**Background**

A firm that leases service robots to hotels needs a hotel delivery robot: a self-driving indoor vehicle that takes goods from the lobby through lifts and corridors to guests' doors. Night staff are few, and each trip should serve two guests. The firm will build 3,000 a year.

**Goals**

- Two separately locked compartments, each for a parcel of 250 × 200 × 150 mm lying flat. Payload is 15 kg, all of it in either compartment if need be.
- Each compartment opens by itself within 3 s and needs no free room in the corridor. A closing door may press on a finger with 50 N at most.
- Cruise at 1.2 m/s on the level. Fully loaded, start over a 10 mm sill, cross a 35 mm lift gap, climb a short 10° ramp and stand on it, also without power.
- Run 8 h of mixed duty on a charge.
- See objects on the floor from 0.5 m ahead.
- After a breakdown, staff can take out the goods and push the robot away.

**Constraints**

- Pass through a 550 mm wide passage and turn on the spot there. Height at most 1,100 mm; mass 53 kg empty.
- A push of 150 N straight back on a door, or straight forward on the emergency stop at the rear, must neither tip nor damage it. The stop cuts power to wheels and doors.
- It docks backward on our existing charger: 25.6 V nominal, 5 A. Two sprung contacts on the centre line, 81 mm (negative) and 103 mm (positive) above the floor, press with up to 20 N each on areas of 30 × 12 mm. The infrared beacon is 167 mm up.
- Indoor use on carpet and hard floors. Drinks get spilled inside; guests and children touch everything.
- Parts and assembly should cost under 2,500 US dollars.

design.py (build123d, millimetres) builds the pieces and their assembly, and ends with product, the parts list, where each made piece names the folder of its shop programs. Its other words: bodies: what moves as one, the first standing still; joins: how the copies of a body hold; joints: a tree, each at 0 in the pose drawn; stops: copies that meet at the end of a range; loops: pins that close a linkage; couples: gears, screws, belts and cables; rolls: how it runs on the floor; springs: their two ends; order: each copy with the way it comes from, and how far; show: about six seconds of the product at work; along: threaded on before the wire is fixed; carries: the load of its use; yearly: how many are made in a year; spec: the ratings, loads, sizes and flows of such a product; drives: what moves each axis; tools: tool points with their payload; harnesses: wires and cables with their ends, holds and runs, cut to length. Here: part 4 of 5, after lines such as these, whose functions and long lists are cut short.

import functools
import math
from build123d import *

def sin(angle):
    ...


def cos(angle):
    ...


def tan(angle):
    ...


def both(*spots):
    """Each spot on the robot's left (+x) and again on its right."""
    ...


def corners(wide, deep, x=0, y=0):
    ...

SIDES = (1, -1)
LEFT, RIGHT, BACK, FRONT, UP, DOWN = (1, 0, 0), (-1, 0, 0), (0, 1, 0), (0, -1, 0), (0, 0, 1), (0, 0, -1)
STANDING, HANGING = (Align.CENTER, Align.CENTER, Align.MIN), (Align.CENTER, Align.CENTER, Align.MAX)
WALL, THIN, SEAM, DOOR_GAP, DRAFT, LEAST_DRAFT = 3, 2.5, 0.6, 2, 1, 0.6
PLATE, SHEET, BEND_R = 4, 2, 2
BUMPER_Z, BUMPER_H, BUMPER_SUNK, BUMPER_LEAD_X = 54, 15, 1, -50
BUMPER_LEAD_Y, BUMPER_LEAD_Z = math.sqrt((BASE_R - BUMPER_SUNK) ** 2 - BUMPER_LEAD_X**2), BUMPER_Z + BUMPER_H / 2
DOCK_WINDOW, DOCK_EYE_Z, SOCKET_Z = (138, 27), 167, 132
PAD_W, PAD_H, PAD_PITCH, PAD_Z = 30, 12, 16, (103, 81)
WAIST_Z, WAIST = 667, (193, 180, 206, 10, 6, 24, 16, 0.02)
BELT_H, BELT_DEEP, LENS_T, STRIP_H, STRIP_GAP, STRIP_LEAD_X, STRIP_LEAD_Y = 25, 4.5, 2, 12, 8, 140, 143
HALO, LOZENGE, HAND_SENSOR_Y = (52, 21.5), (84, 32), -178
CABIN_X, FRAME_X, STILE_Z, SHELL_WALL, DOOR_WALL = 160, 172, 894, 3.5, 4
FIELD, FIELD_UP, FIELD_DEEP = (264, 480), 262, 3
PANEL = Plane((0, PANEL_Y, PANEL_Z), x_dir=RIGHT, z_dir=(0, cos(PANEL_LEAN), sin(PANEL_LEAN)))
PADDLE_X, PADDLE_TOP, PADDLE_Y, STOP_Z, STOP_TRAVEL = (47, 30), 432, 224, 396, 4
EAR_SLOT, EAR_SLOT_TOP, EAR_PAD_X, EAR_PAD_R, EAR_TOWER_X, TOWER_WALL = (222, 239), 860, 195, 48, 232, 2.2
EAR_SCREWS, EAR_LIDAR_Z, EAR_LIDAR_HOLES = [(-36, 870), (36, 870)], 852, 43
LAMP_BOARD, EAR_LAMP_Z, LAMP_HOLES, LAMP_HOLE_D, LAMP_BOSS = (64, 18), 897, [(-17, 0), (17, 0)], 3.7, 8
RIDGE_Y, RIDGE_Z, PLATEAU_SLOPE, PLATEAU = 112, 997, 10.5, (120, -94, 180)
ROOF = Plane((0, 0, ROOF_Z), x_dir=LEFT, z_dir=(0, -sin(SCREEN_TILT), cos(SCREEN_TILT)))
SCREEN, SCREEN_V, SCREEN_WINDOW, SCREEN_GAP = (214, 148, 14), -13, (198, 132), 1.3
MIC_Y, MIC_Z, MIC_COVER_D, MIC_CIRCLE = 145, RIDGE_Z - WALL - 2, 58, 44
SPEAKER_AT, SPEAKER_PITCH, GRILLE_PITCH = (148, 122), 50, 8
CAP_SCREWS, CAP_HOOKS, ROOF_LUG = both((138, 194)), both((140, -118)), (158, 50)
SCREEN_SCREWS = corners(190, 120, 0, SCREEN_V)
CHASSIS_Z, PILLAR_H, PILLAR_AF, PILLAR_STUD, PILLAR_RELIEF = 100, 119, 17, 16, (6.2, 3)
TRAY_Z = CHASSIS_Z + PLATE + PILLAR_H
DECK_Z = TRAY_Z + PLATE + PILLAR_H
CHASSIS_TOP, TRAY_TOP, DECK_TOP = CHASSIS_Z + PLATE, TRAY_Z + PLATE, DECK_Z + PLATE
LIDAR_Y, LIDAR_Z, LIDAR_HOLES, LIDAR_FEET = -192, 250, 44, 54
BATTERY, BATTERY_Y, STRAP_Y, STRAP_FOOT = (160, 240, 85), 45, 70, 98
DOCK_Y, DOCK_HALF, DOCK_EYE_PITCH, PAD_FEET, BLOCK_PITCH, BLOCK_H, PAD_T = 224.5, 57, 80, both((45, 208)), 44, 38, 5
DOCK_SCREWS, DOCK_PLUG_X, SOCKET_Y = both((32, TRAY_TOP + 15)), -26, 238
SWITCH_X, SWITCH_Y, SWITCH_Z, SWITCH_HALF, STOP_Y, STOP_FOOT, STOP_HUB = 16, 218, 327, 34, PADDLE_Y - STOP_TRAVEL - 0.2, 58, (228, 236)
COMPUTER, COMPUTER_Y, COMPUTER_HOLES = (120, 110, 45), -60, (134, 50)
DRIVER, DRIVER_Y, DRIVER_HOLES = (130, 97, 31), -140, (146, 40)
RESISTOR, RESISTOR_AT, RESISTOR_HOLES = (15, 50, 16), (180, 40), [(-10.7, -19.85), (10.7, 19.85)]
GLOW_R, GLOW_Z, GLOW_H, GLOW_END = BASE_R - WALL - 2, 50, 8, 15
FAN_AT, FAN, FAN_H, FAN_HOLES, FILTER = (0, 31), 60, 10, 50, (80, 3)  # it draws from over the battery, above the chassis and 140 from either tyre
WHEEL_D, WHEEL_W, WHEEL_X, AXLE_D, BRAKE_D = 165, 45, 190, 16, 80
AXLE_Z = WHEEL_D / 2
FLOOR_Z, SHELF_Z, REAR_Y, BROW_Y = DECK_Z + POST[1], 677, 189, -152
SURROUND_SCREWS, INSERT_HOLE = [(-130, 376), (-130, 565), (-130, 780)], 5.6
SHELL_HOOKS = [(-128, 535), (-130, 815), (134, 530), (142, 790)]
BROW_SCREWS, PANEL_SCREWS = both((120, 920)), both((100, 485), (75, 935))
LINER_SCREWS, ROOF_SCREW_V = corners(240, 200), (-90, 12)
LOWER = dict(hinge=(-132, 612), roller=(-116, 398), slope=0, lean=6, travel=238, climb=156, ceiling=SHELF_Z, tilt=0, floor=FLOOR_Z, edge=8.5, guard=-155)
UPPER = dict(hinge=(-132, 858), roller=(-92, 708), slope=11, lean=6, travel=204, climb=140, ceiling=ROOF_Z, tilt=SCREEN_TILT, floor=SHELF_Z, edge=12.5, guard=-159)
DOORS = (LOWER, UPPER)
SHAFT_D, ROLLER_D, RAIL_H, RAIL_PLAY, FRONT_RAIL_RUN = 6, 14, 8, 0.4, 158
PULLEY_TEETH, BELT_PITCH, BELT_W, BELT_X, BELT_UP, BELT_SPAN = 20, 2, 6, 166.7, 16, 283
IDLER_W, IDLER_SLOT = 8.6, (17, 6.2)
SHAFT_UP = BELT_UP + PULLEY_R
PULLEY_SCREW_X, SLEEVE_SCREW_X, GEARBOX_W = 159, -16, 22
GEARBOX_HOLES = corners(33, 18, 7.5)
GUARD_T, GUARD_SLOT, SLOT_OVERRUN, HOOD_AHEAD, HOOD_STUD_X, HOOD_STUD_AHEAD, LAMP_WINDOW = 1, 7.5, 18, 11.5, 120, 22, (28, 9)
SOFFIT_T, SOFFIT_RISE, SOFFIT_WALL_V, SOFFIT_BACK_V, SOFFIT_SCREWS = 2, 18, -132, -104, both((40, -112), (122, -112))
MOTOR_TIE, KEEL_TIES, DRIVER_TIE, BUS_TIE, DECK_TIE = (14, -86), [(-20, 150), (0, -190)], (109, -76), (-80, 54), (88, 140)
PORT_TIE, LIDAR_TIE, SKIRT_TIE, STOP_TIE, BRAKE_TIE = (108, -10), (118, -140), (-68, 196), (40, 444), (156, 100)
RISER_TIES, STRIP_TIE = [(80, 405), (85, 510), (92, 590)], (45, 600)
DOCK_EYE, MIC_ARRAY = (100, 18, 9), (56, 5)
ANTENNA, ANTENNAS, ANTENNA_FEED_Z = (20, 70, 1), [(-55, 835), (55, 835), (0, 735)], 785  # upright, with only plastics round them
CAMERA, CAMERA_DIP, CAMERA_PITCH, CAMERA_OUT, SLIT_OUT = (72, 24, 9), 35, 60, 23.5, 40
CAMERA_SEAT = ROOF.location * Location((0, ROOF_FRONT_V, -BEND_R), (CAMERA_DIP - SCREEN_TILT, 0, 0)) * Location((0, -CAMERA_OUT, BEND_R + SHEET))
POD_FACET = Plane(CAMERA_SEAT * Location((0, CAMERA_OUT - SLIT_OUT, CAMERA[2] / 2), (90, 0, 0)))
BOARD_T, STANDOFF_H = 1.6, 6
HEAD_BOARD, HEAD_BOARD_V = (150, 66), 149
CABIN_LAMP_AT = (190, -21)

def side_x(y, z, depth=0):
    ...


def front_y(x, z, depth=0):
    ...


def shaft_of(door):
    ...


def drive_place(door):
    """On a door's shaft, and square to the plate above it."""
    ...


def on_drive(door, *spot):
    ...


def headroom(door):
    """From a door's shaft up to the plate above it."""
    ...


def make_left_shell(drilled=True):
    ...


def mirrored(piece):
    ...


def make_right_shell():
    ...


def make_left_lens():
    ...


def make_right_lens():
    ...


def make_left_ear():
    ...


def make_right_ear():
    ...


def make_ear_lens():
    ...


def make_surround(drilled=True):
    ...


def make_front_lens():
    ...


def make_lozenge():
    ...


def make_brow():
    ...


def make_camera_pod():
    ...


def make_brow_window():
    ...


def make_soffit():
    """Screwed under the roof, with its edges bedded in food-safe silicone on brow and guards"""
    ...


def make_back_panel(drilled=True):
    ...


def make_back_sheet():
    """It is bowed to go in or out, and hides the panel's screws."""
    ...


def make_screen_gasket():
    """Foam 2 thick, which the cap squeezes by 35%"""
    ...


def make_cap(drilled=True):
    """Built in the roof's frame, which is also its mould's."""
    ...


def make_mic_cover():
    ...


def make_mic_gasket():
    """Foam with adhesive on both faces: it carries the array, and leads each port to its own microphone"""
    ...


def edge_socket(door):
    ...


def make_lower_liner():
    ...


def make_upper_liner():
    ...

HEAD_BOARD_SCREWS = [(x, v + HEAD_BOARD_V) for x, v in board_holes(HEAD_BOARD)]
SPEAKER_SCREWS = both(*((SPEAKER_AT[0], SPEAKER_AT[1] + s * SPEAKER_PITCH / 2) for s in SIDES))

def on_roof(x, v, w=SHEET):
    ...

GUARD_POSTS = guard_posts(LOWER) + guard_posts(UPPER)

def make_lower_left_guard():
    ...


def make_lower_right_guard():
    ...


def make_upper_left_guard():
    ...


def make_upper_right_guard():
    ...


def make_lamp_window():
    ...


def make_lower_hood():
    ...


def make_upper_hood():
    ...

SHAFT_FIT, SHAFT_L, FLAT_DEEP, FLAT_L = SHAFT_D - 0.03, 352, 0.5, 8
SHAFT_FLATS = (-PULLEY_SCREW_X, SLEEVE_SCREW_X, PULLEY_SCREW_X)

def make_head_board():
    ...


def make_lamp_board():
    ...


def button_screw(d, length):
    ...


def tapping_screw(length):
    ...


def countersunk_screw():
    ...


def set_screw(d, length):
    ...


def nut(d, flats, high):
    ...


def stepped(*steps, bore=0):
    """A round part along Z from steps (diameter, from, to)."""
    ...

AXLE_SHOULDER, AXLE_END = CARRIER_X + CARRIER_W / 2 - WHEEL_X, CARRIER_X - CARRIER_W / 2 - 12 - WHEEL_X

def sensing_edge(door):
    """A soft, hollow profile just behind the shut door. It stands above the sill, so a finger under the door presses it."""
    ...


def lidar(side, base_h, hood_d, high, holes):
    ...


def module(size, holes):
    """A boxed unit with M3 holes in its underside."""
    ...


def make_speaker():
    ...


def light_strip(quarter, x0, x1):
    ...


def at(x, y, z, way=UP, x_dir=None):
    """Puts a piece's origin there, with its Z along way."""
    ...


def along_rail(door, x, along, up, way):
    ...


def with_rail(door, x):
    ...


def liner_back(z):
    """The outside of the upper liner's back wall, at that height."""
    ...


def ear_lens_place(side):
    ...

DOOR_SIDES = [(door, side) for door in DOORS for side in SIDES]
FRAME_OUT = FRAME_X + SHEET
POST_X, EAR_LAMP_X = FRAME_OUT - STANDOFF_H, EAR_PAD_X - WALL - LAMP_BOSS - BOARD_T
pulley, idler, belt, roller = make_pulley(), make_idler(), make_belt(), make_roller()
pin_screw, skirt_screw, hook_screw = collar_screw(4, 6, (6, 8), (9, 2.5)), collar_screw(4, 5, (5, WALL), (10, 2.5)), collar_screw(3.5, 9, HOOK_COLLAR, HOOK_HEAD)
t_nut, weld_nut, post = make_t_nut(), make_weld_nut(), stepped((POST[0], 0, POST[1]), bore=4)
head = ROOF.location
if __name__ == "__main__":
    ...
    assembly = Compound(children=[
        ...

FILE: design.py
        *[drive_place(door) * at(GEARBOX_W / 2 + SHEET, y, z, LEFT) * button_screw(3, 6) for door in DOORS for y, z in GEARBOX_HOLES],  # Gearmotor screw
        *[at(x, *shaft_of(door), DOWN) * at(0, 0, SHAFT_D / 2 - FLAT_DEEP + 4) * set_screw(3, 4) for door in DOORS for x in SHAFT_FLATS],  # Shaft set screw
        *[at(s * BELT_X, *shaft_of(door), (s, 0, 0), DOWN) * pulley for door, s in DOOR_SIDES],  # Pulley
        *[at(s * FRAME_OUT, *shaft_of(door), (s, 0, 0)) * stepped((10, -2.4, 0), (11.2, 0, 0.6), bore=7.6) for door, s in DOOR_SIDES],  # Bearing outer ring
        *[at(s * FRAME_OUT, *shaft_of(door), (s, 0, 0)) * stepped((7.5, -2.4, 0.6), bore=SHAFT_D) for door, s in DOOR_SIDES],  # Bearing inner ring
        *[along_rail(door, s * BELT_X, 0, SHAFT_UP, (s, 0, 0)) * idler for door, s in DOOR_SIDES],  # Idler
        *[along_rail(door, s * BELT_X, 0, SHAFT_UP, (s, 0, 0)) * stepped((7, -IDLER_W / 2, IDLER_W / 2), bore=4.1) for door, s in DOOR_SIDES],  # Idler race
        *[along_rail(door, s * FRAME_X, 0, SHAFT_UP, (-s, 0, 0)) * stepped((12, 0, 1), bore=4.3) for door, s in DOOR_SIDES],  # Idler washer
        *[along_rail(door, s * (BELT_X - IDLER_W / 2), 0, SHAFT_UP, (-s, 0, 0)) * button_screw(4, 16) for door, s in DOOR_SIDES],  # Idler screw
        *[along_rail(door, s * FRAME_OUT, 0, SHAFT_UP, (s, 0, 0)) * t_nut for door, s in DOOR_SIDES],  # Idler nut
        *[with_rail(door, s * BELT_X) * belt for door, s in DOOR_SIDES],  # Belt
        at(CABIN_X, 0, 0) * make_lower_left_guard(),  # Lower left guard-1
        at(CABIN_X, 0, 0) * make_upper_left_guard(),  # Upper left guard-1
        at(-CABIN_X - GUARD_T, 0, 0) * make_lower_right_guard(),  # Lower right guard-1
        at(-CABIN_X - GUARD_T, 0, 0) * make_upper_right_guard(),  # Upper right guard-1
        *[at(s * CABIN_X, y, z, (s, 0, 0)) * stepped((4.2, 0, FRAME_X - CABIN_X), bore=3) for s in SIDES for y, z in GUARD_POSTS],  # Guard standoff
        *[at(s * FRAME_OUT, y, z, (s, 0, 0)) * button_screw(3, 8) for s in SIDES for y, z in GUARD_POSTS],  # Guard screw
        *[along_rail(door, -CABIN_X - GUARD_T, *CABIN_LAMP_AT, RIGHT) * make_lamp_window() for door in DOORS],  # Lamp window
        drive_place(LOWER) * make_lower_hood(),  # Lower hood-1
        drive_place(UPPER) * make_upper_hood(),  # Upper hood-1
        *[drive_place(door) * at(s * HOOD_STUD_X, -HOOD_STUD_AHEAD, headroom(door) + SHEET, DOWN) * stepped((3, 0, 8)) for door, s in DOOR_SIDES],  # Hood stud
        *[drive_place(door) * at(s * HOOD_STUD_X, -HOOD_STUD_AHEAD, headroom(door) - GUARD_T, DOWN) * nut(3, 5.5, 4) for door, s in DOOR_SIDES],  # Hood nut
        head * make_soffit(),  # Soffit-1
        *[head * at(x, v, -SOFFIT_T, DOWN) * button_screw(3, 6) for x, v in SOFFIT_SCREWS],  # Soffit screw
        Location() * make_lower_liner(),  # Lower liner-1
        Location() * make_upper_liner(),  # Upper liner-1
        *[at(x, y, z + SHEET + THIN) * countersunk_screw() for z in (FLOOR_Z, SHELF_Z) for x, y in LINER_SCREWS],  # Liner screw
        Location() * sensing_edge(LOWER),  # Lower sensing edge-1
        Location() * sensing_edge(UPPER),  # Upper sensing edge-1
        Location() * make_surround(),  # Door surround-1
        *[at(s * (FRAME_X - THIN), y, z, (-s, 0, 0)) * stepped((INSERT_HOLE + 0.08, -THIN, 0), (8, 0, 1.5), bore=4) for s in SIDES for y, z in SURROUND_SCREWS],  # Surround insert
        *[at(s * FRAME_OUT, y, z, (s, 0, 0)) * button_screw(4, 6) for s in SIDES for y, z in SURROUND_SCREWS],  # Surround screw
        Location() * light_strip("front", STRIP_GAP, 168),  # Front left strip-1
        Location() * light_strip("front", -168, -STRIP_GAP),  # Front right strip-1
        Location() * make_front_lens(),  # Front lens-1
        Location() * make_lozenge(),  # Lozenge-1
        at(0, HAND_SENSOR_Y, WAIST_Z, BACK) * stepped((10, 0, 8)),  # Hand sensor-1
        Location() * make_brow(),  # Brow-1
        *[at(x, BROW_Y + SHEET, z, BACK) * tapping_screw(13) for x, z in BROW_SCREWS],  # Brow screw
        Location() * make_camera_pod(),  # Camera pod-1
        POD_FACET.location * at(0, -LENS_T * tan(CAMERA_DIP), -LENS_T, DOWN) * make_brow_window(),  # Brow window-1
        CAMERA_SEAT * module(CAMERA, both((CAMERA_PITCH / 2, 0))),  # Depth camera-1
        *[CAMERA_SEAT * at(s * CAMERA_PITCH / 2, 0, -SHEET, DOWN) * button_screw(3, 6) for s in SIDES],  # Camera screw
        Location() * make_left_shell(),  # Left shell-1
        Location() * make_right_shell(),  # Right shell-1
        *[at(s * FRAME_OUT, y, z, (-s, 0, 0)) * hook_screw for s in SIDES for y, z in SHELL_HOOKS],  # Shell hook
        *[head * at(x, v, SHEET) * skirt_screw for x, v in both(ROOF_LUG)],  # Shell screw
        Location() * light_strip("side", 158, 250),  # Left light strip-1
        Location() * mirrored(light_strip("side", 158, 250)),  # Right light strip-1
        Location() * make_left_lens(),  # Left lens-1
        Location() * make_right_lens(),  # Right lens-1
        Location() * make_left_ear(),  # Left ear-1
        Location() * make_right_ear(),  # Right ear-1
        *[at(s * (EAR_TOWER_X - TOWER_WALL), y, z, (-s, 0, 0)) * tapping_screw(13) for s in SIDES for y, z in EAR_SCREWS],  # Ear screw
        *[ear_lens_place(s) * make_ear_lens() for s in SIDES],  # Ear lens
        *[at(s * EAR_PAD_X, 0, EAR_LIDAR_Z, (s, 0, 0)) * lidar(55.6, 23, 43, 41.3, EAR_LIDAR_HOLES) for s in SIDES],  # Ear lidar
        *[at(s * (EAR_PAD_X - WALL), y, z, (-s, 0, 0)) * button_screw(3, 8) for s in SIDES for y, z in corners(EAR_LIDAR_HOLES, EAR_LIDAR_HOLES, 0, EAR_LIDAR_Z)],  # Ear lidar screw
        *[at(s * EAR_LAMP_X, 0, EAR_LAMP_Z, (s, 0, 0)) * make_lamp_board() for s in SIDES],  # Lamp board
        *[at(s * EAR_LAMP_X, y, EAR_LAMP_Z, (-s, 0, 0)) * tapping_screw(9.5) for s in SIDES for y, _ in LAMP_HOLES],  # Ear lamp screw
        Location() * make_back_panel(),  # Back panel-1
        *[at(x, REAR_Y + THIN, z, BACK) * button_screw(4, 8) for x, z in PANEL_SCREWS],  # Back panel screw
        PANEL.location * at(0, FIELD_UP, -FIELD_DEEP) * make_back_sheet(),  # Back sheet-1
        head * at(0, SCREEN_V, SHEET) * module(SCREEN, [(x, v - SCREEN_V) for x, v in SCREEN_SCREWS]),  # Touchscreen-1
        head * at(0, SCREEN_V, SHEET + SCREEN[2]) * make_screen_gasket(),  # Screen gasket-1
        *[head * at(x, v, 0, DOWN) * button_screw(3, 6) for x, v in SCREEN_SCREWS],  # Screen screw
        head * at(0, HEAD_BOARD_V, STANDOFF_H) * make_head_board(),  # Head board-1
        *[head * at(x, v, 0) * stepped((4.2, 0, STANDOFF_H), bore=3) for x, v in HEAD_BOARD_SCREWS],  # Roof standoff
        *[head * at(x, v, STANDOFF_H + BOARD_T) * button_screw(3, 6) for x, v in HEAD_BOARD_SCREWS],  # Head board screw
        *[head * at(x, v, SHEET) * make_speaker() for x, v in both(SPEAKER_AT)],  # Speaker
        *[head * at(x, v, SHEET + 3) * button_screw(3, 8) for x, v in SPEAKER_SCREWS],  # Speaker screw
        head * make_cap(),  # Head cap-1
        *[head * at(x, v, 0, DOWN) * tapping_screw(13) for x, v in CAP_SCREWS],  # Cap screw
        *[head * at(x, v, SHEET, DOWN) * hook_screw for x, v in CAP_HOOKS],  # Cap hook
        at(0, MIC_Y, MIC_Z) * make_mic_gasket(),  # Microphone gasket-1
        at(0, MIC_Y, MIC_Z, DOWN) * stepped((MIC_ARRAY[0], 0, MIC_ARRAY[1])),  # Microphone array-1
        *[at(x, liner_back(z), z, (0, cos(DRAFT), -sin(DRAFT))) * Box(*ANTENNA, align=STANDING) for x, z in ANTENNAS],  # Antenna
        at(0, MIC_Y, RIDGE_Z - 1) * make_mic_cover(),  # Microphone cover-1
    ])


# ---------------------------------------------------------------- wiring

# VBAT, 25.6 V from the pack and its BMS (battery lead); 20 A fuse and two stop relays in series to the servo driver (drive supply), which runs both
#   hub motors and reads their Hall sensors and encoders (motor cables). The dock's pads, through a relay, or the socket charge it at 5 A over a 7.5 A fuse.
#   The pack's gauge counts what goes in and out, and reports charge, current and temperature over CAN (skirt harness).
# VON, behind a 5 A fuse and the main switch: both converters, door board and the servo driver's logic (1 A fuse), underglow (0.5 A), stop circuit (2 A).
# +12V, 5 A, of which 3.2 A are used, with a fuse for each branch: computer (3 A), touchscreen (1.5 A), fan (0.5 A).
# +5V, 3 A: head board, ear lidars and lamps, speakers (2 A fuse), dock receiver (0.5 A).
# The door board's own 5 V, 3 A, with a 1 A fuse for each side: belt lights, cabin lamps, hand sensor; its 3.3 V: limit boards, encoders, sensing edges.
# Each contact of the stop switch (stop lead) breaks one relay's coil; the first also breaks the driver's enable (drive bus) and VMOTOR (1.5 A fuse) to
#   the two door bridges. The second relay falls back onto the brake resistor (brake lead), which slows the wheels. Computers and encoders stay on.
# VLIFT, 0.55 A from the second contact, keeps both wheel brakes open (drive bus, motor cables); they close on a stop, at rest, and when power fails.
#   The release switch (release lead, 1 A fuse) feeds them straight from the pack and lifts the second relay off the brake resistor, for pushing by
#   hand; the robot does not drive while it is on.
# Lidar and camera hang on the computer's USB, microphones and antennas on the touchscreen, the bumper strips on the base board (skirt harness).
# One CAN bus joins computer, controllers and pack; it is terminated in the servo driver and on the head board.
#   A dual TVS diode clamps both its lines to ground at each of its plugs on the base, door and head boards.

# The nets of the boards' plugs, from pin 1 on
DRIVE_NETS = ["CANH", "CANL", "GND", "+24V", "VSTOP"]
STOP_NETS = ["VSTOP_IN", "VSTOP", "VSTOP_IN", "VSTOP2"]
BRAKE_NETS = ["VBRAKE", "GND"]
LIFT_NETS = ["VLIFT", "GND"]
RELEASE_NETS = ["VPUSH_IN", "VPUSH"]
CHARGE_NETS = ["GND", "VPAD", "GND", "VCHARGE"]
SKIRT_NETS = ["+5V_DOCK", "DOCK", "GND", "VGLOW", "GLOW_LOW", "BUMP_FRONT", "GND", "BUMP_REAR", "GND"]
GAUGE_NETS = ["CANH", "CANL", "GND"]
COMPUTER_NETS = ["+12V_PC", "GND", "CANH", "CANL"]
FAN_NETS = ["FAN_LOW", "+12V_FAN", "FAN_TACH"]
DOOR_SUPPLY = ["+24V", "GND", "VMOTOR", "CANH", "CANL"]
HEAD_SUPPLY = ["+12V", "GND", "+5V", "CANH", "CANL"]
HEAD_FEED = ["+12V_HEAD", "GND", "+5V_HEAD", "CANH", "CANL"]
EDGE_NETS = ["EDGE", "GND"]
SCREEN_NETS = ["+12V", "GND", "SCREEN_RX", "SCREEN_TX", "AUDIO_L", "AUDIO_R"]
SPEAKER_NETS = ["SPK_RP", "SPK_RN", "SPK_LP", "SPK_LN"]


def signal_nets(name, supply="+5V"):
    return [supply, name, "GND"]


def limit_nets(cabin):
    return ["+3V3", "GND", f"{cabin}_SHUT", f"{cabin}_OPEN"]


def motor_nets(cabin):
    return [f"{cabin}_M1", "GND", f"{cabin}_A", f"{cabin}_B", "+3V3", f"{cabin}_M2"]


def ear_nets(hand):
    return [f"{hand}_SCAN", f"{hand}_SPIN", "GND", "+5V", *signal_nets(f"{hand}_LAMP")]


def plug(board, ref, **more):
    return {"board": board if "-" in board else f"{board} board-1", "ref": ref, **more}


def end(copy, by, spot, out, row=None, **more):
    return {"on": copy, "by": by, "at": spot, "out": out, **({"row": row} if row else {}), **more}


def tie(copy, spot, along):
    return {"tie": copy, "at": spot, "along": along}


def tape(copy, spot, along):
    return {"by": "tape", "on": copy, "at": spot, "along": along}


def fork(spot, along):
    return {"at": spot, "along": along}


def covered(cover, *via):
    return {"via": via, "cover": cover}


def wires(nets, start, finish, size, amps, far_nets=None):
    """One wire for each net, from pin to pin onward of start and finish; amps are those of the supply wires."""
    (a, i), (b, j), found = start.split("."), finish.split("."), []
    for k, (net, far) in enumerate(zip(nets, far_nets or nets)):
        power = net == "GND" or net.startswith(("+", "V", "SPK", "PHASE")) or net.endswith(("_M1", "_M2", "_LOW"))
        colour = {"GND": "black", "CANH": "yellow", "CANL": "green"}.get(net, "red" if net[0] in "+V" else ("white", "blue", "orange", "grey", "violet", "brown")[k % 6])
        found.append([net if net == far else f"{net}>{far}", f"{a}.{int(i) + k}", f"{b}.{int(j) + k}", f"{size} {colour}", amps if power else 0.02])
    return found


def harness(name, after, ends, holds, runs, *wire_sets, **more):
    HARNESSES.append({"name": name, "after": after, "ends": ends, "holds": holds, "runs": runs, "wires": [wire for wire_set in wire_sets for wire in wire_set], **more})


HARNESSES = []
ROOF_BACK, ROOF_FRONT = tuple(ROOF.y_dir), tuple(-ROOF.y_dir)
COMPUTER_BACK, SCREEN_BACK, SOCKETS_Z, SOCKETS_W = COMPUTER_Y + COMPUTER[1] / 2, SCREEN_V + SCREEN[1] / 2, TRAY_TOP + 23, SHEET + SCREEN[2] / 2
LABEL = "printed sleeve, and the lead's length"

harness("Battery lead", "@tray", {"pack": end("Battery-1", "XT60", (45, BATTERY_Y + BATTERY[1] / 2, 160), BACK, LEFT, after="Keeper screw-1"), "base": plug("Base", "J1", keyed="male header")}, {},
        [["pack", 270, (55, 200, 165), (85, 200, 180), (103, 175, 205), (105, 170, 240), (100, 170, 285), (75, 169, 300), "base"]],
        wires(["GND", "VBAT"], "pack.1", "base.1", "AWG12 silicone", 20))
harness("Drive supply", "@tray", {"base": plug("Base", "J2", keyed="female header"), "driver": end("Servo driver-1", "XT60", (DRIVER[0] / 2, -112, 205), LEFT, BACK)},
        {"port": tie("Tray-1", (*PORT_TIE, TRAY_Z - 4.8), FRONT), "tray": tie("Tray-1", (*DRIVER_TIE, TRAY_Z - 4.8), FRONT)},
        [["base", 225, (62, 72, 292), (85, 55, 298), (105, 40, 270), (108, 39, 222), (108, 22, 204), "port", 68, (111.5, -37, 218), "tray", 64, (107, -97, 212), (96, -110, 205), "driver"]],
        wires(["GND", "VDRIVE"], "base.1", "driver.1", "AWG12 silicone", 16))


def brake_plug(s, out, mate):
    """One half of the pair that hangs in front of the servo driver."""
    return {"by": "JST SM 2", "at": (s * 16, -202, 185), "out": out, "row": LEFT, "mates": mate}


harness("Drive bus", "@tray",
        {"base": plug("Base", "J3"), "driver": end("Servo driver-1", "JST PH 5", (-DRIVER[0] / 2, -112, 205), RIGHT, BACK),
         "left": brake_plug(1, UP, "Left motor cable.brake"), "right": brake_plug(-1, UP, "Right motor cable.brake")},
        {"top": tie("Tray-1", (*BUS_TIE, TRAY_TOP + 2), RIGHT), **{name: tie("Tray-1", (-x, y, TRAY_Z - 2.2), FRONT) for name, (x, y) in (("port", PORT_TIE), ("tray", DRIVER_TIE))},
         "side": tape("Tray-1", (-100, -165, TRAY_Z - 1.3), FRONT), "front": tape("Tray-1", (-42, -202, TRAY_Z - 1.3), LEFT)},
        [covered("twisted", "base", 70, (-60, 68, 258), (-56, 56, 244), "top", 105, (-102, 44, 238), (-108, 35, 220), (-108, 20, 211), "port", 68, "tray", 74, (-106, -98, 214), (-88, -111, 205), "driver"),
         ["tray", 91, "side", 78, (-85, -193, 221), "front", 42, (-22, -202, 215), "right"], ["front", 72, (2, -202, 217), "left"]],
        wires(DRIVE_NETS, "base.1", "driver.1", "AWG26", 0.1), wires(LIFT_NETS, "base.6", "left.1", "AWG26", 0.28), wires(LIFT_NETS, "base.8", "right.1", "AWG26", 0.28))

for n, (hand, s) in enumerate(zip(("Left", "Right"), SIDES), 1):
    axle = (s * (WHEEL_X + AXLE_END), 0, AXLE_Z)
    cores = {str(k + 1): (axle[0], 3.5 * cos(angle), AXLE_Z + 3.5 * sin(angle)) for k, angle in enumerate((0, 45, 90, *range(126, 325, 22)))}
    harness(f"{hand} motor cable", "@tray",
            {"motor": end(f"Hub stator-{n}", "lead", axle, (-s, 0, 0), pins=cores), "brake": brake_plug(s, DOWN, f"Drive bus.{hand.lower()}"),
             "phases": end("Servo driver-1", "MR30", (s * 12, -165, TRAY_Z - DRIVER[2]), DOWN, LEFT, keyed=LABEL),
             "encoder": end("Servo driver-1", "JST XH 8", (s * 38, -165, TRAY_Z - DRIVER[2]), DOWN, LEFT, keyed=LABEL)},
            {"chassis": tie("Chassis-1", (s * MOTOR_TIE[0], MOTOR_TIE[1], CHASSIS_Z - 4.3), FRONT), "fork": fork((s * 16, -160, 138), UP)},
            [covered("sleeve", "motor", 178, (s * 70, 0, 80), (s * 22, -26, 86), "chassis", 105, (s * 14, -135, 100), "fork"), ["fork", 46, "phases"], ["fork", 60, "encoder"], ["fork", 64, "brake"]],
            wires(["PHASE_U", "PHASE_V", "PHASE_W"], "motor.1", "phases.1", "AWG18 silicone", 8),
            wires(["+5V", "HALL_U", "HALL_V", "HALL_W", "ENC_A", "ENC_B", "ENC_Z", "GND"], "motor.4", "encoder.1", "AWG26", 0.05), wires(LIFT_NETS, "motor.12", "brake.1", "AWG26", 0.28))

harness("Charge harness", "@tray",
        {"base": plug("Base", "J4"), "socket": end("Charge socket-1", "solder", (0, SOCKET_Y - 8, SOCKET_Z), FRONT, LEFT, pitch=6, after="@dock"),
         "plus": end("Contact block-1", "ring M3", (PAD_PITCH / 2, DOCK_Y, PAD_Z[0]), DOWN, FRONT), "minus": end("Contact block-1", "ring M3", (-PAD_PITCH / 2, DOCK_Y, PAD_Z[1]), UP, FRONT)},
        {"side": fork((-108, 176, 175), DOWN), "floor": tape("Chassis-1", (-52, 193, CHASSIS_TOP + 2.2), LEFT), "fork": fork((-24, 196, 107), (1, 0.2, -0.3))},
        [covered("braid", "base", 185, (-64, 170, 280), (-88, 172, 288), (-108, 173, 260), (-109, 173, 205), "side"), ["side", 160, (-98, 180, 152), (-50, 188, 138), (-10, 204, 132), "socket"],
         ["side", 110, (-107, 177, 135), (-80, 184, 113), "floor", 30, "fork"], ["fork", 70, (0, 200, 92), (8, 210, 82), "plus"], ["fork", 47, (-12, 206, 112), "minus"]],
        wires(["GND"], "base.1", "minus.1", "AWG18 silicone", 5), wires(["VPAD"], "base.2", "plus.1", "AWG18 silicone", 5), wires(CHARGE_NETS[2:], "base.3", "socket.1", "AWG18 silicone", 5))


def glow_socket(n, angle, **more):
    return end(f"Underglow strip-{n}", "JST PH 2", (GLOW_R * cos(angle), GLOW_R * sin(angle), GLOW_Z), (-cos(angle), -sin(angle), 0), UP, **more)


harness("Skirt harness", "@front skirt",
        {"base": plug("Base", "J5"), "dock": end("Dock receiver-1", "JST PH 3", (DOCK_PLUG_X, DOCK_Y, DOCK_EYE_Z + 2), FRONT, LEFT, after="@dock"), "glow": glow_socket(2, 98, after="@rear skirt"),
         "front": end("Bumper strip-1", "JST ZH 2", (-BUMPER_LEAD_X, -BUMPER_LEAD_Y, BUMPER_LEAD_Z), BACK, UP),
         "rear": end("Bumper strip-2", "JST ZH 2", (BUMPER_LEAD_X, BUMPER_LEAD_Y, BUMPER_LEAD_Z), FRONT, UP, after="@rear skirt"),
         "gauge": end("Battery-1", "JST XH 3", (-55, BATTERY_Y + BATTERY[1] / 2, 180), BACK, LEFT, after="Keeper screw-1")},
        {"tray": tie("Tray-1", (*SKIRT_TIE, TRAY_Z - 1.5), LEFT), "upper": fork((-99, 176, 205), (0.3, 0.5, -1)), "lower": fork((-60, 202, 90), LEFT),
         **{f"tape{k}": tape("Chassis-1", (x, y, CHASSIS_Z - 1.2), FRONT) for k, (x, y) in enumerate(((KEEL_TIES[0][0], 45), (0, -60)))},
         **{f"keel{k}": tie("Chassis-1", (*spot, CHASSIS_Z - 1.2), FRONT) for k, spot in enumerate(KEEL_TIES)}},
        [covered("braid", "base", 120, (-82, 146, 266), (-98, 158, 268), (-105, 165, 245), (-103, 168, 220), "upper", 145, (-88, 198, 160), (-80, 203, 108), (-73, 203, 93), "lower"),
         ["upper", 55, (-92, 190, 202), "tray", 115, (-42, 192, 205), (-30, 196, 174), "dock"], ["lower", 80, (-38, 205, 78), (-30, 213, 55), "glow"], ["lower", 62, (-47, 208, 80), (-49, 222, 63), "rear"],
         covered("twisted", "tray", 85, (-50, 199, 208), (-53, 190, 184), "gauge"),
         ["lower", 78, (-30, 188, 95), "keel0", 106, "tape0", 109, "tape1", 131, "keel1", 95, (12, -212, 88), (46, -220, 63), "front"]],
        wires(SKIRT_NETS[:3], "base.1", "dock.1", "AWG26", 0.05), wires(SKIRT_NETS[3:5], "base.4", "glow.1", "AWG26", 0.16),
        wires(SKIRT_NETS[5:7], "base.6", "front.1", "AWG26", 0.02), wires(SKIRT_NETS[7:], "base.8", "rear.1", "AWG26", 0.02), wires(GAUGE_NETS, "base.10", "gauge.1", "AWG26", 0.02))
harness("Underglow link", "@rear skirt", {"rear": glow_socket(2, 6), "front": glow_socket(1, -6)}, {}, [["rear", 62, (225, 0, GLOW_Z), "front"]], wires(SKIRT_NETS[3:5], "rear.1", "front.1", "AWG26", 0.08))
harness("Main switch lead", "@deck", {"base": plug("Base", "J6"), "switch": end("Main switch-1", "spade 4.8", (SWITCH_X, SWITCH_Y - 17, SWITCH_Z), FRONT, LEFT, pitch=7)}, {},
        [["base", 92, (10, 166, 305), "switch"]], wires(["VON", "VLOGIC"], "base.1", "switch.1", "AWG18", 4))
harness("Release lead", "@deck", {"base": plug("Base", "J12"), "switch": end("Release switch-1", "spade 4.8", (-SWITCH_X, SWITCH_Y - 17, SWITCH_Z), FRONT, LEFT, pitch=7)}, {},
        [["base", 105, (-20, 150, 305), "switch"]], wires(RELEASE_NETS, "base.1", "switch.1", "AWG22", 0.55))
harness("Stop lead", "@stop", {"base": plug("Base", "J7"), "stop": end("Stop switch-1", "solder", (0, STOP_Y - 17, STOP_Z + 8), UP, LEFT, pitch=3)},
        {"rear": tie("Rear plate-1", (STOP_TIE[0], REAR_Y + 2.2, STOP_TIE[1]), RIGHT)},
        [covered("twisted", "base", 240, (25, 174, 280), (55, 198, 315), (65, 203, 348), (62, 198, 420), "rear"), ["rear", 70, (14, 198, 440), (2, 202, 422), "stop"]], wires(STOP_NETS, "base.1", "stop.1", "AWG22", 1))
harness("Brake lead", "@tray",
        {"base": plug("Base", "J11"), **{name: end("Brake resistor-1", "solder", (RESISTOR_AT[0] - 1.3, RESISTOR_AT[1] + s * 32, TRAY_TOP + 8), RIGHT) for name, s in (("near", 1), ("far", -1))}},
        {"tray": tie("Tray-1", (*BRAKE_TIE, TRAY_TOP + 2.5), FRONT)},
        [["base", 185, (50, 122, 280), (95, 128, 272), (145, 128, 236), "tray"], ["tray", 48, (163, 78, 234), "near"], ["tray", 116, (156, 40, 234), (163, 13, 235), "far"]],
        wires(BRAKE_NETS[:1], "base.1", "near.1", "AWG18 silicone", 8), wires(BRAKE_NETS[1:], "base.2", "far.1", "AWG18 silicone", 8))
harness("Computer lead", "@tray", {"base": plug("Base", "J8"), "computer": end("Computer-1", "Micro-Fit 2x2", (-20, COMPUTER_BACK, SOCKETS_Z), BACK, LEFT)}, {},
        [covered("twisted", "base", 105, (-2, 64, 272), (-14, 35, 260), "computer")], wires(COMPUTER_NETS, "base.1", "computer.1", "AWG22", 2.1))

harness("Fan lead", "@tray", {"base": plug("Base", "J9"), "fan": end("Fan-1", "lead", (FAN_AT[0] - FAN / 2, FAN_AT[1] + 5, TRAY_TOP + FAN_H / 2), RIGHT, BACK, pitch=1.2)}, {},
        [["base", 85, (-40, 66, 262), (-44, 46, 246), "fan"]], wires(FAN_NETS, "base.1", "fan.1", "AWG26", 0.13))
harness("Lidar cable", "@tray", {"lidar": end("Lidar-1", "lead", (30, LIDAR_Y, LIDAR_Z + 15), LEFT), "computer": end("Computer-1", "USB-A", (COMPUTER[0] / 2, -85, SOCKETS_Z), LEFT, BACK)},
        {"tray": tie("Tray-1", (*LIDAR_TIE, TRAY_TOP + 2.1), BACK)},
        [["lidar", 135, (80, -190, 258), (112, -172, 235), "tray", 95, (122, -105, 238), (110, -87, 249), "computer"]], cables=[{"kind": "USB cable", "d": 3.8, "from": "lidar", "to": "computer", "amps": 0.5}])


def body_holds(s):
    """Ties up the rear plate, tape up the upper liner's corner, and tape under the shelf, behind the guard."""
    holds = {f"rear{k}": tie("Rear plate-1", (s * x, REAR_Y + 4.5, z), UP) for k, (x, z) in enumerate(RISER_TIES)}
    holds |= {"waist": fork((s * 108, 198, 632), (s * 0.4, 0, 1)), "corner": tape("Upper liner-1", (s * 133, 191.5, 745), UP), "liner": tape("Upper liner-1", (s * 134, 193, 850), UP)}
    return holds | {f"shelf{k}": tape("Shelf-1", (s * 165.5, y, SHELF_Z - 1.8), FRONT) for k, y in enumerate((110, 0, -110))}


def motor_socket(n, spot, out, row):
    return end(f"Door gearmotor-{n}", "JST PH 6", on_drive(DOORS[n - 1], *spot), out, row)


def strip_socket(hand, s):
    return end(f"Front {hand} strip-1", "JST ZH 3", (s * STRIP_LEAD_X, front_y(STRIP_LEAD_X, WAIST_Z, BELT_DEEP), WAIST_Z), BACK, UP)


harness("Left body harness", "@stop",
        {"usb": end("Computer-1", "USB-A", (20, COMPUTER_BACK, SOCKETS_Z), BACK, LEFT), "lan": end("Computer-1", "RJ45", (44, COMPUTER_BACK, SOCKETS_Z), BACK, LEFT),
         "camera": end("Depth camera-1", "USB-C", tuple((CAMERA_SEAT * Location((CAMERA[0] / 2, 7.5, CAMERA[2] / 2))).position), LEFT, (0, cos(CAMERA_DIP), sin(CAMERA_DIP))),
         "strip": strip_socket("left", 1), "edge": end("Upper sensing edge-1", "JST ZH 2", edge_socket(UPPER), DOWN, LEFT), "screen": end("Touchscreen-1", "RJ45", on_roof(92, SCREEN_BACK, SOCKETS_W), ROOF_BACK, LEFT),
         "door": plug("Door", "J2"), "lower": plug("Limit board-1", "J1"), "upper": plug("Limit board-2", "J1"), "hand": end("Hand sensor-1", "JST ZH 3", (0, HAND_SENSOR_Y + 8, WAIST_Z), BACK, LEFT)},
        {**body_holds(1), "base": fork((34, 65, 300), (0, 0.7, 1)), "deck": tie("Deck-1", (*DECK_TIE, DECK_Z - 4.5), BACK), "head": fork(on_roof(118, 148, 10), ROOF_FRONT),
         "bar": tape("Shelf-1", (60, -155, SHELF_Z - 1.3), RIGHT), **{f"roof{k}": tape("Roof-1", on_roof(120, v, SHEET + 2.2), ROOF_FRONT) for k, v in enumerate((60, -70))}},
        [["usb", 80, "base"], ["lan", 80, "base"],
         ["base", 115, (65, 105, 335), "deck", 165, (86, 172, 322), (78, 200, 322), (76, 204, 350), "rear0", 106, "rear1", 81, "rear2", 48, "waist", 125, (128, 198, 690), "corner", 106, "liner", 170, (122, 197, 930), (117, 182, 970), "head"],
         ["head", 75, "screen"], ["head", 95, "roof0", 131, "roof1", 146, (112, -100, 942), (96, -124, 938), (87, -156, 927), "camera"],
         ["door", 75, (75, 202, 545), "rear2"], ["waist", 95, (130, 192, 655), (158, 172, 653), "lower"], ["liner", 145, (142, 190, 900), (152, 178, 942), (163, 157, 954), "upper"],
         ["waist", 145, (122, 190, 662), (160, 158, 673), "shelf0", 111, "shelf1", 111, "shelf2", 135, (160, -134, 674), (125, -144, 674), "bar", 75, (12, -155, 672), "hand"],
         ["shelf2", 68, (160, -132, 673), (144, -138, 668), "strip"], ["shelf2", 88, (160, -134, 673), (132, -146, 668), (121, -156, 670), "edge"]],
        wires(limit_nets("LOWER")[:3], "door.1", "lower.1", "AWG26", 0.02, ["+3V3", "GND", "SHUT"]), wires(["LOWER_OPEN"], "door.4", "lower.5", "AWG26", 0.02, ["OPEN_LOWER"]),
        wires(limit_nets("UPPER"), "door.5", "upper.1", "AWG26", 0.02, ["+3V3", "GND", "SHUT", "OPEN_UPPER"]), wires(signal_nets("HAND", "+5V_LEFT"), "door.9", "hand.1", "AWG26", 0.03),
        wires(signal_nets("STRIP_FRONT", "+5V_LEFT"), "door.12", "strip.1", "AWG26", 0.15), wires(EDGE_NETS, "door.15", "edge.1", "AWG26", 0.02),
        cables=[{"kind": "USB cable", "d": 3.8, "from": "usb", "to": "camera", "amps": 0.4}, {"kind": "Cat6", "d": 3.8, "from": "lan", "to": "screen"}])
harness("Right body harness", "@stop",
        {"base": plug("Base", "J10", fitted_in_place=True), "supply": plug("Door", "J1"), "head": plug("Head", "J1"), "door": plug("Door", "J3"), "motor": motor_socket(2, (-13, 64, -3), RIGHT, UP),
         "lower": plug("Lamp board-1", "J1"), "upper": plug("Lamp board-2", "J1"), "strip": strip_socket("right", -1)},
        body_holds(-1),
        [covered("braid", "base", 190, (-35, 178, 290), (-68, 202, 325), (-73, 204, 350), "rear0", 106, "rear1", 81, "rear2", 48, "waist", 125, (-128, 198, 690), "corner", 106, "liner"),
         ["rear0", 125, (-68, 200, 440), (-30, 199, 465), "supply"], ["door", 75, (-75, 202, 545), "rear2"],
         covered("braid", "liner", 200, (-121, 195, 930), (-117, 172, 975), (-102, 145, 978), "head"),
         covered("braid", "liner", 210, (-126, 202, 905), (-108, 202, 946), (-75, 203, 955), (-40, 205, 944), "motor"),
         ["liner", 150, (-142, 190, 884), (-156, 168, 897), (-165, 132, 891), "upper"], ["rear2", 175, (-118, 196, 612), (-155, 166, 596), (-165, 132, 593), "lower"],
         ["waist", 145, (-122, 190, 662), (-160, 158, 673), "shelf0", 111, "shelf1", 111, "shelf2", 68, (-160, -132, 673), (-144, -138, 668), "strip"]],
        wires(DOOR_SUPPLY, "base.1", "supply.1", "AWG22", 1.5), wires(HEAD_FEED, "base.6", "head.1", "AWG22", 1.5, HEAD_SUPPLY), wires(motor_nets("UPPER"), "door.1", "motor.1", "AWG26", 0.4),
        wires(signal_nets("LAMP", "+5V_RIGHT"), "door.7", "upper.1", "AWG26", 0.1, signal_nets("DATA")), wires(signal_nets("LAMP", "+5V_RIGHT"), "door.10", "lower.1", "AWG26", 0.1, signal_nets("DATA")),
        wires(signal_nets("STRIP_FRONT", "+5V_RIGHT"), "door.13", "strip.1", "AWG26", 0.15))
harness("Lower edge lead", "@rear plate", {"door": plug("Door", "J7"), "edge": end("Lower sensing edge-1", "lead", edge_socket(LOWER), DOWN, LEFT, pitch=1.2)},
        {"rear": tape("Rear plate-1", (-100, REAR_Y + 1.2, 440), DOWN),
         **{f"deck{k}": tape("Deck-1", (x, y, DECK_TOP + 1.2), along) for k, (x, y, along) in enumerate(((-150, 160, (-1, -1, 0)), (-205, 60, FRONT), (-205, -70, FRONT)))}},
        [["door", 98, (-48, 193, 478), (-88, 190.5, 465), "rear", 125, (-104, 194, 385), (-124, 186, 355), "deck0", 120, (-190, 112, 352), "deck1", 131, "deck2", 140, (-192, -118, 352), (-152, -162, 355), "edge"]],
        wires(EDGE_NETS, "door.1", "edge.1", "AWG26", 0.02))
harness("Lower motor lead", "@stop", {"door": plug("Door", "J4"), "motor": motor_socket(1, (-2, 64, -14), DOWN, LEFT)}, {}, [["door", 55, "motor"]], wires(motor_nets("LOWER"), "door.1", "motor.1", "AWG26", 0.4))
harness("Screen lead", "Head board screw-1", {"head": plug("Head", "J2"), "screen": end("Touchscreen-1", "JST PH 6", on_roof(-10, SCREEN_BACK, SOCKETS_W), ROOF_BACK, LEFT)}, {},
        [["head", 60, on_roof(-18, 88, 14), "screen"]], wires(SCREEN_NETS, "head.1", "screen.1", "AWG26", 0.95))
harness("Microphone lead", "Head board screw-1",
        {"screen": end("Touchscreen-1", "JST PH 4", on_roof(-44, SCREEN_BACK, SOCKETS_W), ROOF_BACK, LEFT, keyed=LABEL),
         "array": end("Microphone array-1", "JST GH 4", (-MIC_ARRAY[0] / 2, MIC_Y, MIC_Z - MIC_ARRAY[1] / 2), RIGHT, BACK, after="@cap")}, {},
        [["screen", 130, on_roof(-50, 88, 17), (-62, 120, 986), (-50, 143, 989), "array"]], wires(["+5V", "USB_DM", "USB_DP", "GND"], "screen.1", "array.1", "AWG26", 0.2))
RADIOS = {name: (x, z + math.copysign(ANTENNA[1] / 2, ANTENNA_FEED_Z - z)) for name, (x, z) in zip(("wifi", "mobile", "lift"), ANTENNAS)}
harness("Antenna leads", "@body",
        {**{f"{name} radio": end("Touchscreen-1", "SMA", on_roof(-98 + 13 * k, SCREEN_BACK, SOCKETS_W), ROOF_BACK, keyed=LABEL) for k, name in enumerate(RADIOS)},
         **{name: end(f"Antenna-{k}", "lead", (x, liner_back(z) + 0.7, z), (0, 0, math.copysign(1, ANTENNA_FEED_Z - z))) for k, (name, (x, z)) in enumerate(RADIOS.items(), 1)}},
        {"roof": tape("Roof-1", on_roof(-91, 172, SHEET + 1.4), ROOF_BACK), "liner": tape("Upper liner-1", (-95, 210.6, 860), DOWN), "feed": tape("Upper liner-1", (-72, liner_back(775) + 1.4, 775), LEFT)},
        [*([f"{name} radio", 114, "roof"] for name in RADIOS), ["roof", 145, (-92, 194, 968), (-95, 211, 915), "liner", 102, (-93, 210, 795), "feed"],
         ["feed", 38, "wifi"], ["feed", 150, (0, 212.5, 788), (42, 212.5, 782), "mobile"], ["feed", 88, (-14, 212.5, 785), "lift"]],
        cables=[{"kind": "coax", "d": 1.13, "from": name, "to": f"{name} radio"} for name in RADIOS])
harness("Speaker lead", "Speaker screw-1", {"head": plug("Head", "J5"), **{name: end(f"Speaker-{n}", "solder", on_roof(s * (SPEAKER_AT[0] - 10), SPEAKER_AT[1] - 20, 10), ROOF_FRONT, LEFT, pitch=4) for n, name, s in ((1, "left", 1), (2, "right", -1))}},
        {"roof": tape("Roof-1", on_roof(-30, 80, SHEET + 1.2), RIGHT)},
        [["head", 135, on_roof(40, 97, 15), on_roof(100, 92, 19), on_roof(132, 90, 14), "left"], ["head", 80, on_roof(15, 88, 4), "roof", 120, on_roof(-125, 88, 12), "right"]],
        wires(SPEAKER_NETS[:2], "head.1", "right.1", "AWG26", 0.5), wires(SPEAKER_NETS[2:], "head.3", "left.1", "AWG26", 0.5))

for n, (hand, s) in enumerate(zip(("Left", "Right"), SIDES), 1):
    shell = f"@{hand.lower()} shell"
    harness(f"{hand} strip lead", shell,
            {"door": plug("Door", f"J{4 + n}", keyed=LABEL), "strip": end(f"{hand} light strip-1", "lead", (s * side_x(STRIP_LEAD_Y, WAIST_Z, BELT_DEEP), STRIP_LEAD_Y, WAIST_Z), (-s, 0, 0), UP, pitch=1.2)},
            {"rear": tie("Rear plate-1", (s * STRIP_TIE[0], REAR_Y + 1.5, STRIP_TIE[1]), UP), "shelf": tape("Shelf-1", (s * 128, 162, SHELF_Z - 1.3), (s, -1, 0))},
            [["door", 34, "rear", 150, (s * 62, 196, 640), (s * 112, 194, 655), (s * 120, 176, 670), "shelf", 65, (s * 150, 146, 668), (s * 170, STRIP_LEAD_Y, WAIST_Z), "strip"]],
            wires(signal_nets(f"STRIP_{hand.upper()}", f"+5V_{hand.upper()}"), "door.1", "strip.1", "AWG26", 0.3))
    nets = ear_nets(hand.upper())
    harness(f"{hand} ear harness", f"Ear lamp screw-{2 * n}",
            {"head": plug("Head", f"J{2 + n}", after=shell, keyed=LABEL), "lamp": plug(f"Lamp board-{2 + n}", "J1"), "lidar": end(f"Ear lidar-{n}", "JST ZH 4", (s * EAR_PAD_X, 0, EAR_LIDAR_Z), (-s, 0, 0), BACK)},
            {"roof": {**tape("Roof-1", on_roof(s * 150, 75, SHEET + 2), (s, 0, 0)), "after": shell}, "fork": fork((s * 185, 56, 925), DOWN)},
            [["head", 120, on_roof(s * 62, 98, 6), on_roof(s * 105, 92, 4.5), on_roof(s * 125, 80, 10), "roof", 75, on_roof(s * 178, 70, 6), "fork", 45, (s * 186, 48, 900), "lamp"], ["fork", 120, (s * 183, 50, 878), (s * 180, 12, 854), "lidar"]],
            wires(nets[:4], "head.1", "lidar.1", "AWG26", 0.25), wires(nets[4:], "head.5", "lamp.1", "AWG26", 0.1, signal_nets("DATA")))

# ---------------------------------------------------------------- product


def copies(name, first, last=None):
    """Copies 1 to first, or first to last."""
    return [f"{name}-{n}" for n in (range(first, last + 1) if last else range(1, first + 1))]


def put(names, way=None, travel=40):
    return {"put": [names] if isinstance(names, str) else names, **({"from": way, "travel": travel} if way else {})}


def put_inside(names, *moves):
    """For a place that takes several straight moves (way, travel), listed from there outward."""
    return {"put": names, "path": [[travel * k for k in way] for way, travel in moves]}


def group(name, *steps):
    return {"group": name, "steps": list(steps)}


def made(material, finish, *names):
    return {name: {"folder": name.lower().replace(" ", "_").replace("-", "_"), "material": material, "finish": finish} for name in names}


def bought(unit, *names, **more):
    return {name: {"bought": unit, **more} for name in names}


def thread(male, d, pitch, start, end):
    return {"male": male, "d": d, "pitch": pitch, "from": start, "to": end}


def tapped_m3(spots):
    return [thread(False, 3, 0.5, (x, y, 0), (x, y, 8)) for x, y in spots]


WHITE, GREY, BLACK, CYAN = "#f1eee6 plastic", "#55565a plastic", "#15161a plastic", "#1fc4f5 plastic"
ROOF_UP, ROOF_DOWN = tuple(ROOF.z_dir), tuple(-ROOF.z_dir)
HUB_MOTOR = "6.5 inch servo hub motor 24 V 200 W, 5 N m, with sealed bearings, Hall sensors, 1024 line encoder and spring-applied brake of 6 N m"
CASTER = "twin-wheel swivel castor 75 mm, 60 kg, plate 60 x 60"
TIP_ROLLER = "nylon guide roller 18 x 12, bore 6, on two ball bearings 686ZZ"
GEARMOTOR = "self-locking worm gear motor 24 V 10 W, 50:1, 150 rpm, hollow shaft, with Hall encoder and hexagon socket in the motor shaft"
STOP_SWITCH = "push-pull emergency stop switch 16 mm, latching, 2 NC, 24 V 3 A"
IDLER = "GT2 idler pulley 20 teeth with ball bearings, bore 4"
BEARING = "flanged ball bearing MF106ZZ 6x10x3"
HANDS, CABINS = ("left", "right"), ("lower", "upper")
GUARDS = [f"{cabin.title()} {hand} guard" for hand in HANDS for cabin in CABINS]

# Screws, studs and axle nuts in metal have a dry locking patch; no liquid locker goes near the plastics.
PIECES = {
    **made("ABS", WHITE, "Front skirt", "Rear skirt", "Shoulder", "Lidar tray", "Battery hatch", "Switch flap", "Left shell", "Right shell", "Left ear", "Right ear"),
    **made("ABS", WHITE, "Door surround", "Lower door", "Upper door", "Brow", "Back panel", "Back sheet"),
    **made("ABS", "light grey plastic", "Lower liner", "Upper liner", "Soffit"),
    **made("PC-ABS", GREY, "Head cap", "Microphone cover"),
    **made("PC-ABS", "#3a3b42 plastic", "Camera pod"),
    **made("PC", CYAN, "Left lens", "Right lens", "Front lens"),
    **made("PC", BLACK, "Lozenge", "Dock window"),
    **made("PC", "#c8282a plastic", "Stop paddle"),
    **made("acrylic", CYAN, "Ear lens"),
    **made("acrylic", BLACK, "Brow window"),
    **made("acrylic", "white plastic", "Lamp window"),
    **made("acetal (POM)", "white plastic", "Lower rail", "Upper rail", "Front rail"),
    **made("PA6", BLACK, "Left shoe", "Right shoe", "Roller"),
    **made("PBT-GF30 V0", BLACK, "Contact block"),
    **made("mild steel S235", "dark grey paint", "Chassis", "Tray", "Deck", "Anti-tip bracket"),
    **made("mild steel S235", "zinc steel", "Pivot bracket"),
    **made("cast iron", "dark grey paint", "Counterweight"),
    **made("steel DC01", "zinc steel", "Left frame", "Right frame", "Rear plate", "Battery tray", "Battery strap", "Battery keeper", "Dock angle", "Dock plate", "Pad bracket", "Lidar mount", "Switch bracket", "Stop bracket", "Hinge bracket", "Roller bracket"),
    **made("aluminium 5052-H32", "aluminium", "Floor plate", "Shelf", "Roof", "Lower hood", "Upper hood", *GUARDS),
    **made("aluminium A380", "aluminium", "Wheel carrier"),
    **made("free-cutting steel 11SMnPb30", "zinc steel", "Pillar"),
    **made("stainless steel 304", "stainless steel", "Door shaft"),
    **made("spring steel", "blackened steel", "Spring"),
    **made("copper", "nickel", "Charging pad"),
    **made("foam", "black foam", "Battery pad", "Screen gasket", "Microphone gasket"),
    **made("FR4", "green", "Base board", "Door board", "Head board", "Limit board", "Lamp board"),
    **bought(HUB_MOTOR, "Hub stator", finish="steel", grams=2000, threads=[thread(True, AXLE_D, 1.5, (0, 0, AXLE_END + 12), (0, 0, AXLE_END))]),
    **bought(HUB_MOTOR, "Hub rotor", finish="aluminium", grams=1150),
    **bought(HUB_MOTOR, "Tyre", finish="black rubber", material="rubber", grams=430),
    **bought(CASTER, "Caster plate", finish="zinc steel", grams=150),
    **bought(CASTER, "Caster fork", finish=BLACK, grams=70),
    **bought(CASTER, "Caster wheel", finish="grey plastic", grams=140),
    **bought(TIP_ROLLER, "Anti-tip roller", finish=BLACK, material="PA6"),
    **bought(TIP_ROLLER, "Anti-tip race", finish="steel"),
    **bought(GEARMOTOR, "Door gearmotor", finish="steel", grams=170, threads=[thread(False, 3, 0.5, (GEARBOX_W / 2, y, z), (GEARBOX_W / 2 - 8, y, z)) for y, z in GEARBOX_HOLES]),
    **bought(GEARMOTOR, "Gearmotor sleeve", finish="brass", grams=18, threads=[thread(False, 3, 0.5, (SLEEVE_SCREW_X, 0, -7), (SLEEVE_SCREW_X, 0, -3))]),
    **bought(STOP_SWITCH, "Stop switch", finish=BLACK, grams=14, threads=[thread(True, 16, 1, (0, 0, 0), (0, 0, -10))]),
    **bought(STOP_SWITCH, "Stop plunger", finish="red plastic", grams=2),
    **bought(BEARING, "Bearing outer ring", "Bearing inner ring", finish="steel"),
    **bought("GT2 pulley 20 teeth, bore 6", "Pulley", finish="aluminium", material="aluminium", threads=[thread(False, 3, 0.5, (7, 0, PULLEY_SCREW_X - BELT_X), (3, 0, PULLEY_SCREW_X - BELT_X))]),
    **bought(IDLER, "Idler", finish="aluminium", material="aluminium"),
    **bought(IDLER, "Idler race", finish="steel"),
    **bought("GT2 toothed belt 6 wide, cut to 606", "Belt", finish="black rubber", material="rubber"),
    **bought("sliding T-slot nut, slot 6, M4", "Idler nut", finish="zinc steel", threads=[thread(False, 4, 0.7, (0, 0, -1), (0, 0, 3.5))]),
    **bought("large washer 4.3x12x1, ISO 7093", "Idler washer", finish="zinc steel"),
    **bought("shoulder screw 6 x 8, M4, class 12.9", "Hinge screw", "Roller screw", finish="blackened steel", threads=[thread(True, 4, 0.7, (0, 0, 0), (0, 0, -6))]),
    **bought("low-head shoulder screw 5 x 3, M4", "Skirt screw", "Shell screw", finish="zinc steel", threads=[thread(True, 4, 0.7, (0, 0, 0), (0, 0, -5))]),
    **bought("thread-forming shoulder screw for plastics 3.5 x 9, shoulder 5 x 2.1", "Shell hook", "Cap hook", finish="zinc steel", threads=[thread(True, 3.5, -1.3, (0, 0, 0), (0, 0, -9))]),
    **bought("square weld nut M4, DIN 928", "Weld nut", finish="zinc steel", material="steel", threads=[thread(False, 4, 0.7, (0, 0, 0), (0, 0, 3.5))]),
    **bought("flanged knurled press-in insert M4", "Surround insert", finish="brass", material="brass", threads=[thread(False, 4, 0.7, (0, 0, -THIN), (0, 0, 1.5))]),
    **bought("ground stainless spacer sleeve 12 h8 x 8.2 x 32", "Pivot sleeve", finish="stainless steel", material="stainless steel 304"),
    **bought("flanged polymer plain bush 12x14x12, ISO 3547", "Pivot bush", finish="dark grey plastic", material="acetal (POM)"),
    **bought("rubber buffer 15 x 10 with M4 stud", "Droop buffer", finish="black rubber", material="rubber", threads=[thread(True, 4, 0.7, (0, 0, 0), (0, 0, -6))]),
    **bought("rubber buffer 20 x 20 with M6 stud", "Bump buffer", finish="black rubber", material="rubber", threads=[thread(True, 6, 1, (0, 0, 0), (0, 0, -10))]),
    **bought("rubber grommet 28 x 24 for 4 mm plate", "Grommet", finish="black rubber", material="rubber"),
    **bought("rubber grommet 14 x 10 for 2 mm plate", "Side grommet", finish="black rubber", material="rubber"),
    **bought("LiFePO4 battery pack 25.6 V 20 Ah with BMS protection, thermistor, and coulomb-counting gauge on an isolated CAN port", "Battery", finish="#27508f plastic", grams=5500),
    **bought("dual hub servo driver 24 V 2 x 15 A, 30 A peak, CAN, with logic supply and enable input", "Servo driver", finish="black paint", material="aluminium", grams=450),
    **bought("fanless navigation computer 12 V 20 W", "Computer", finish="aluminium", material="aluminium", grams=750),
    **bought("self-adhesive film antenna with coax lead and SMA plug", "Antenna", finish=BLACK, grams=3),
    **bought("six-microphone ring array with voice processor, USB 5 V 1 W", "Microphone array", finish="green", grams=15),
    **bought("aluminium-housed wirewound resistor 1 ohm 50 W", "Brake resistor", finish="brass", material="aluminium", grams=32),
    **bought("fan 60 x 10, 12 V 1.5 W", "Fan", finish=BLACK, grams=28),
    **bought("fan filter 80 x 80, washable mesh in a frame of flexible magnet strip", "Fan filter", finish=BLACK, grams=14),
    **bought("scanning lidar 270 degrees 25 m, USB 5 V 2.5 W", "Lidar", finish=BLACK, grams=250, threads=tapped_m3(corners(LIDAR_HOLES, LIDAR_HOLES))),
    **bought("small scanning lidar 12 m, UART 5 V 1.2 W", "Ear lidar", finish=BLACK, grams=110, threads=tapped_m3(corners(EAR_LIDAR_HOLES, EAR_LIDAR_HOLES))),
    **bought("stereo depth camera, USB 5 V 2 W", "Depth camera", finish=BLACK, grams=35, threads=tapped_m3(both((CAMERA_PITCH / 2, 0)))),
    **bought("infrared docking receiver 5 V", "Dock receiver", finish=BLACK, grams=20, threads=tapped_m3(both((DOCK_EYE_PITCH / 2, 0)))),
    **bought("9 inch Android touch panel 12 V 10 W with Wi-Fi, 4G and lift radio", "Touchscreen", finish="#1c3fc4 plastic", grams=620, threads=tapped_m3([(x, v - SCREEN_V) for x, v in SCREEN_SCREWS])),
    **bought("infrared proximity sensor 10 mm, 5 V", "Hand sensor", finish=BLACK, grams=3),
    **bought("box speaker 4 ohm 3 W", "Speaker", finish=BLACK, grams=25),
    **bought("panel socket GX16, 2 pins, 7 A", "Charge socket", finish="nickel", grams=20, threads=[thread(True, 16, 1, (0, 0, 0), (0, 0, -8))]),
    **bought("panel nut M16 x 1", "Panel nut", finish="nickel", threads=[thread(False, 16, 1, (0, 0, 0), (0, 0, 3))]),
    **bought("self-adhesive pressure-sensitive bumper strip 15 x 2, 760 long, with 8.2 kohm end resistor", "Bumper strip", finish="#2447a8 rubber", material="TPU", grams=30),
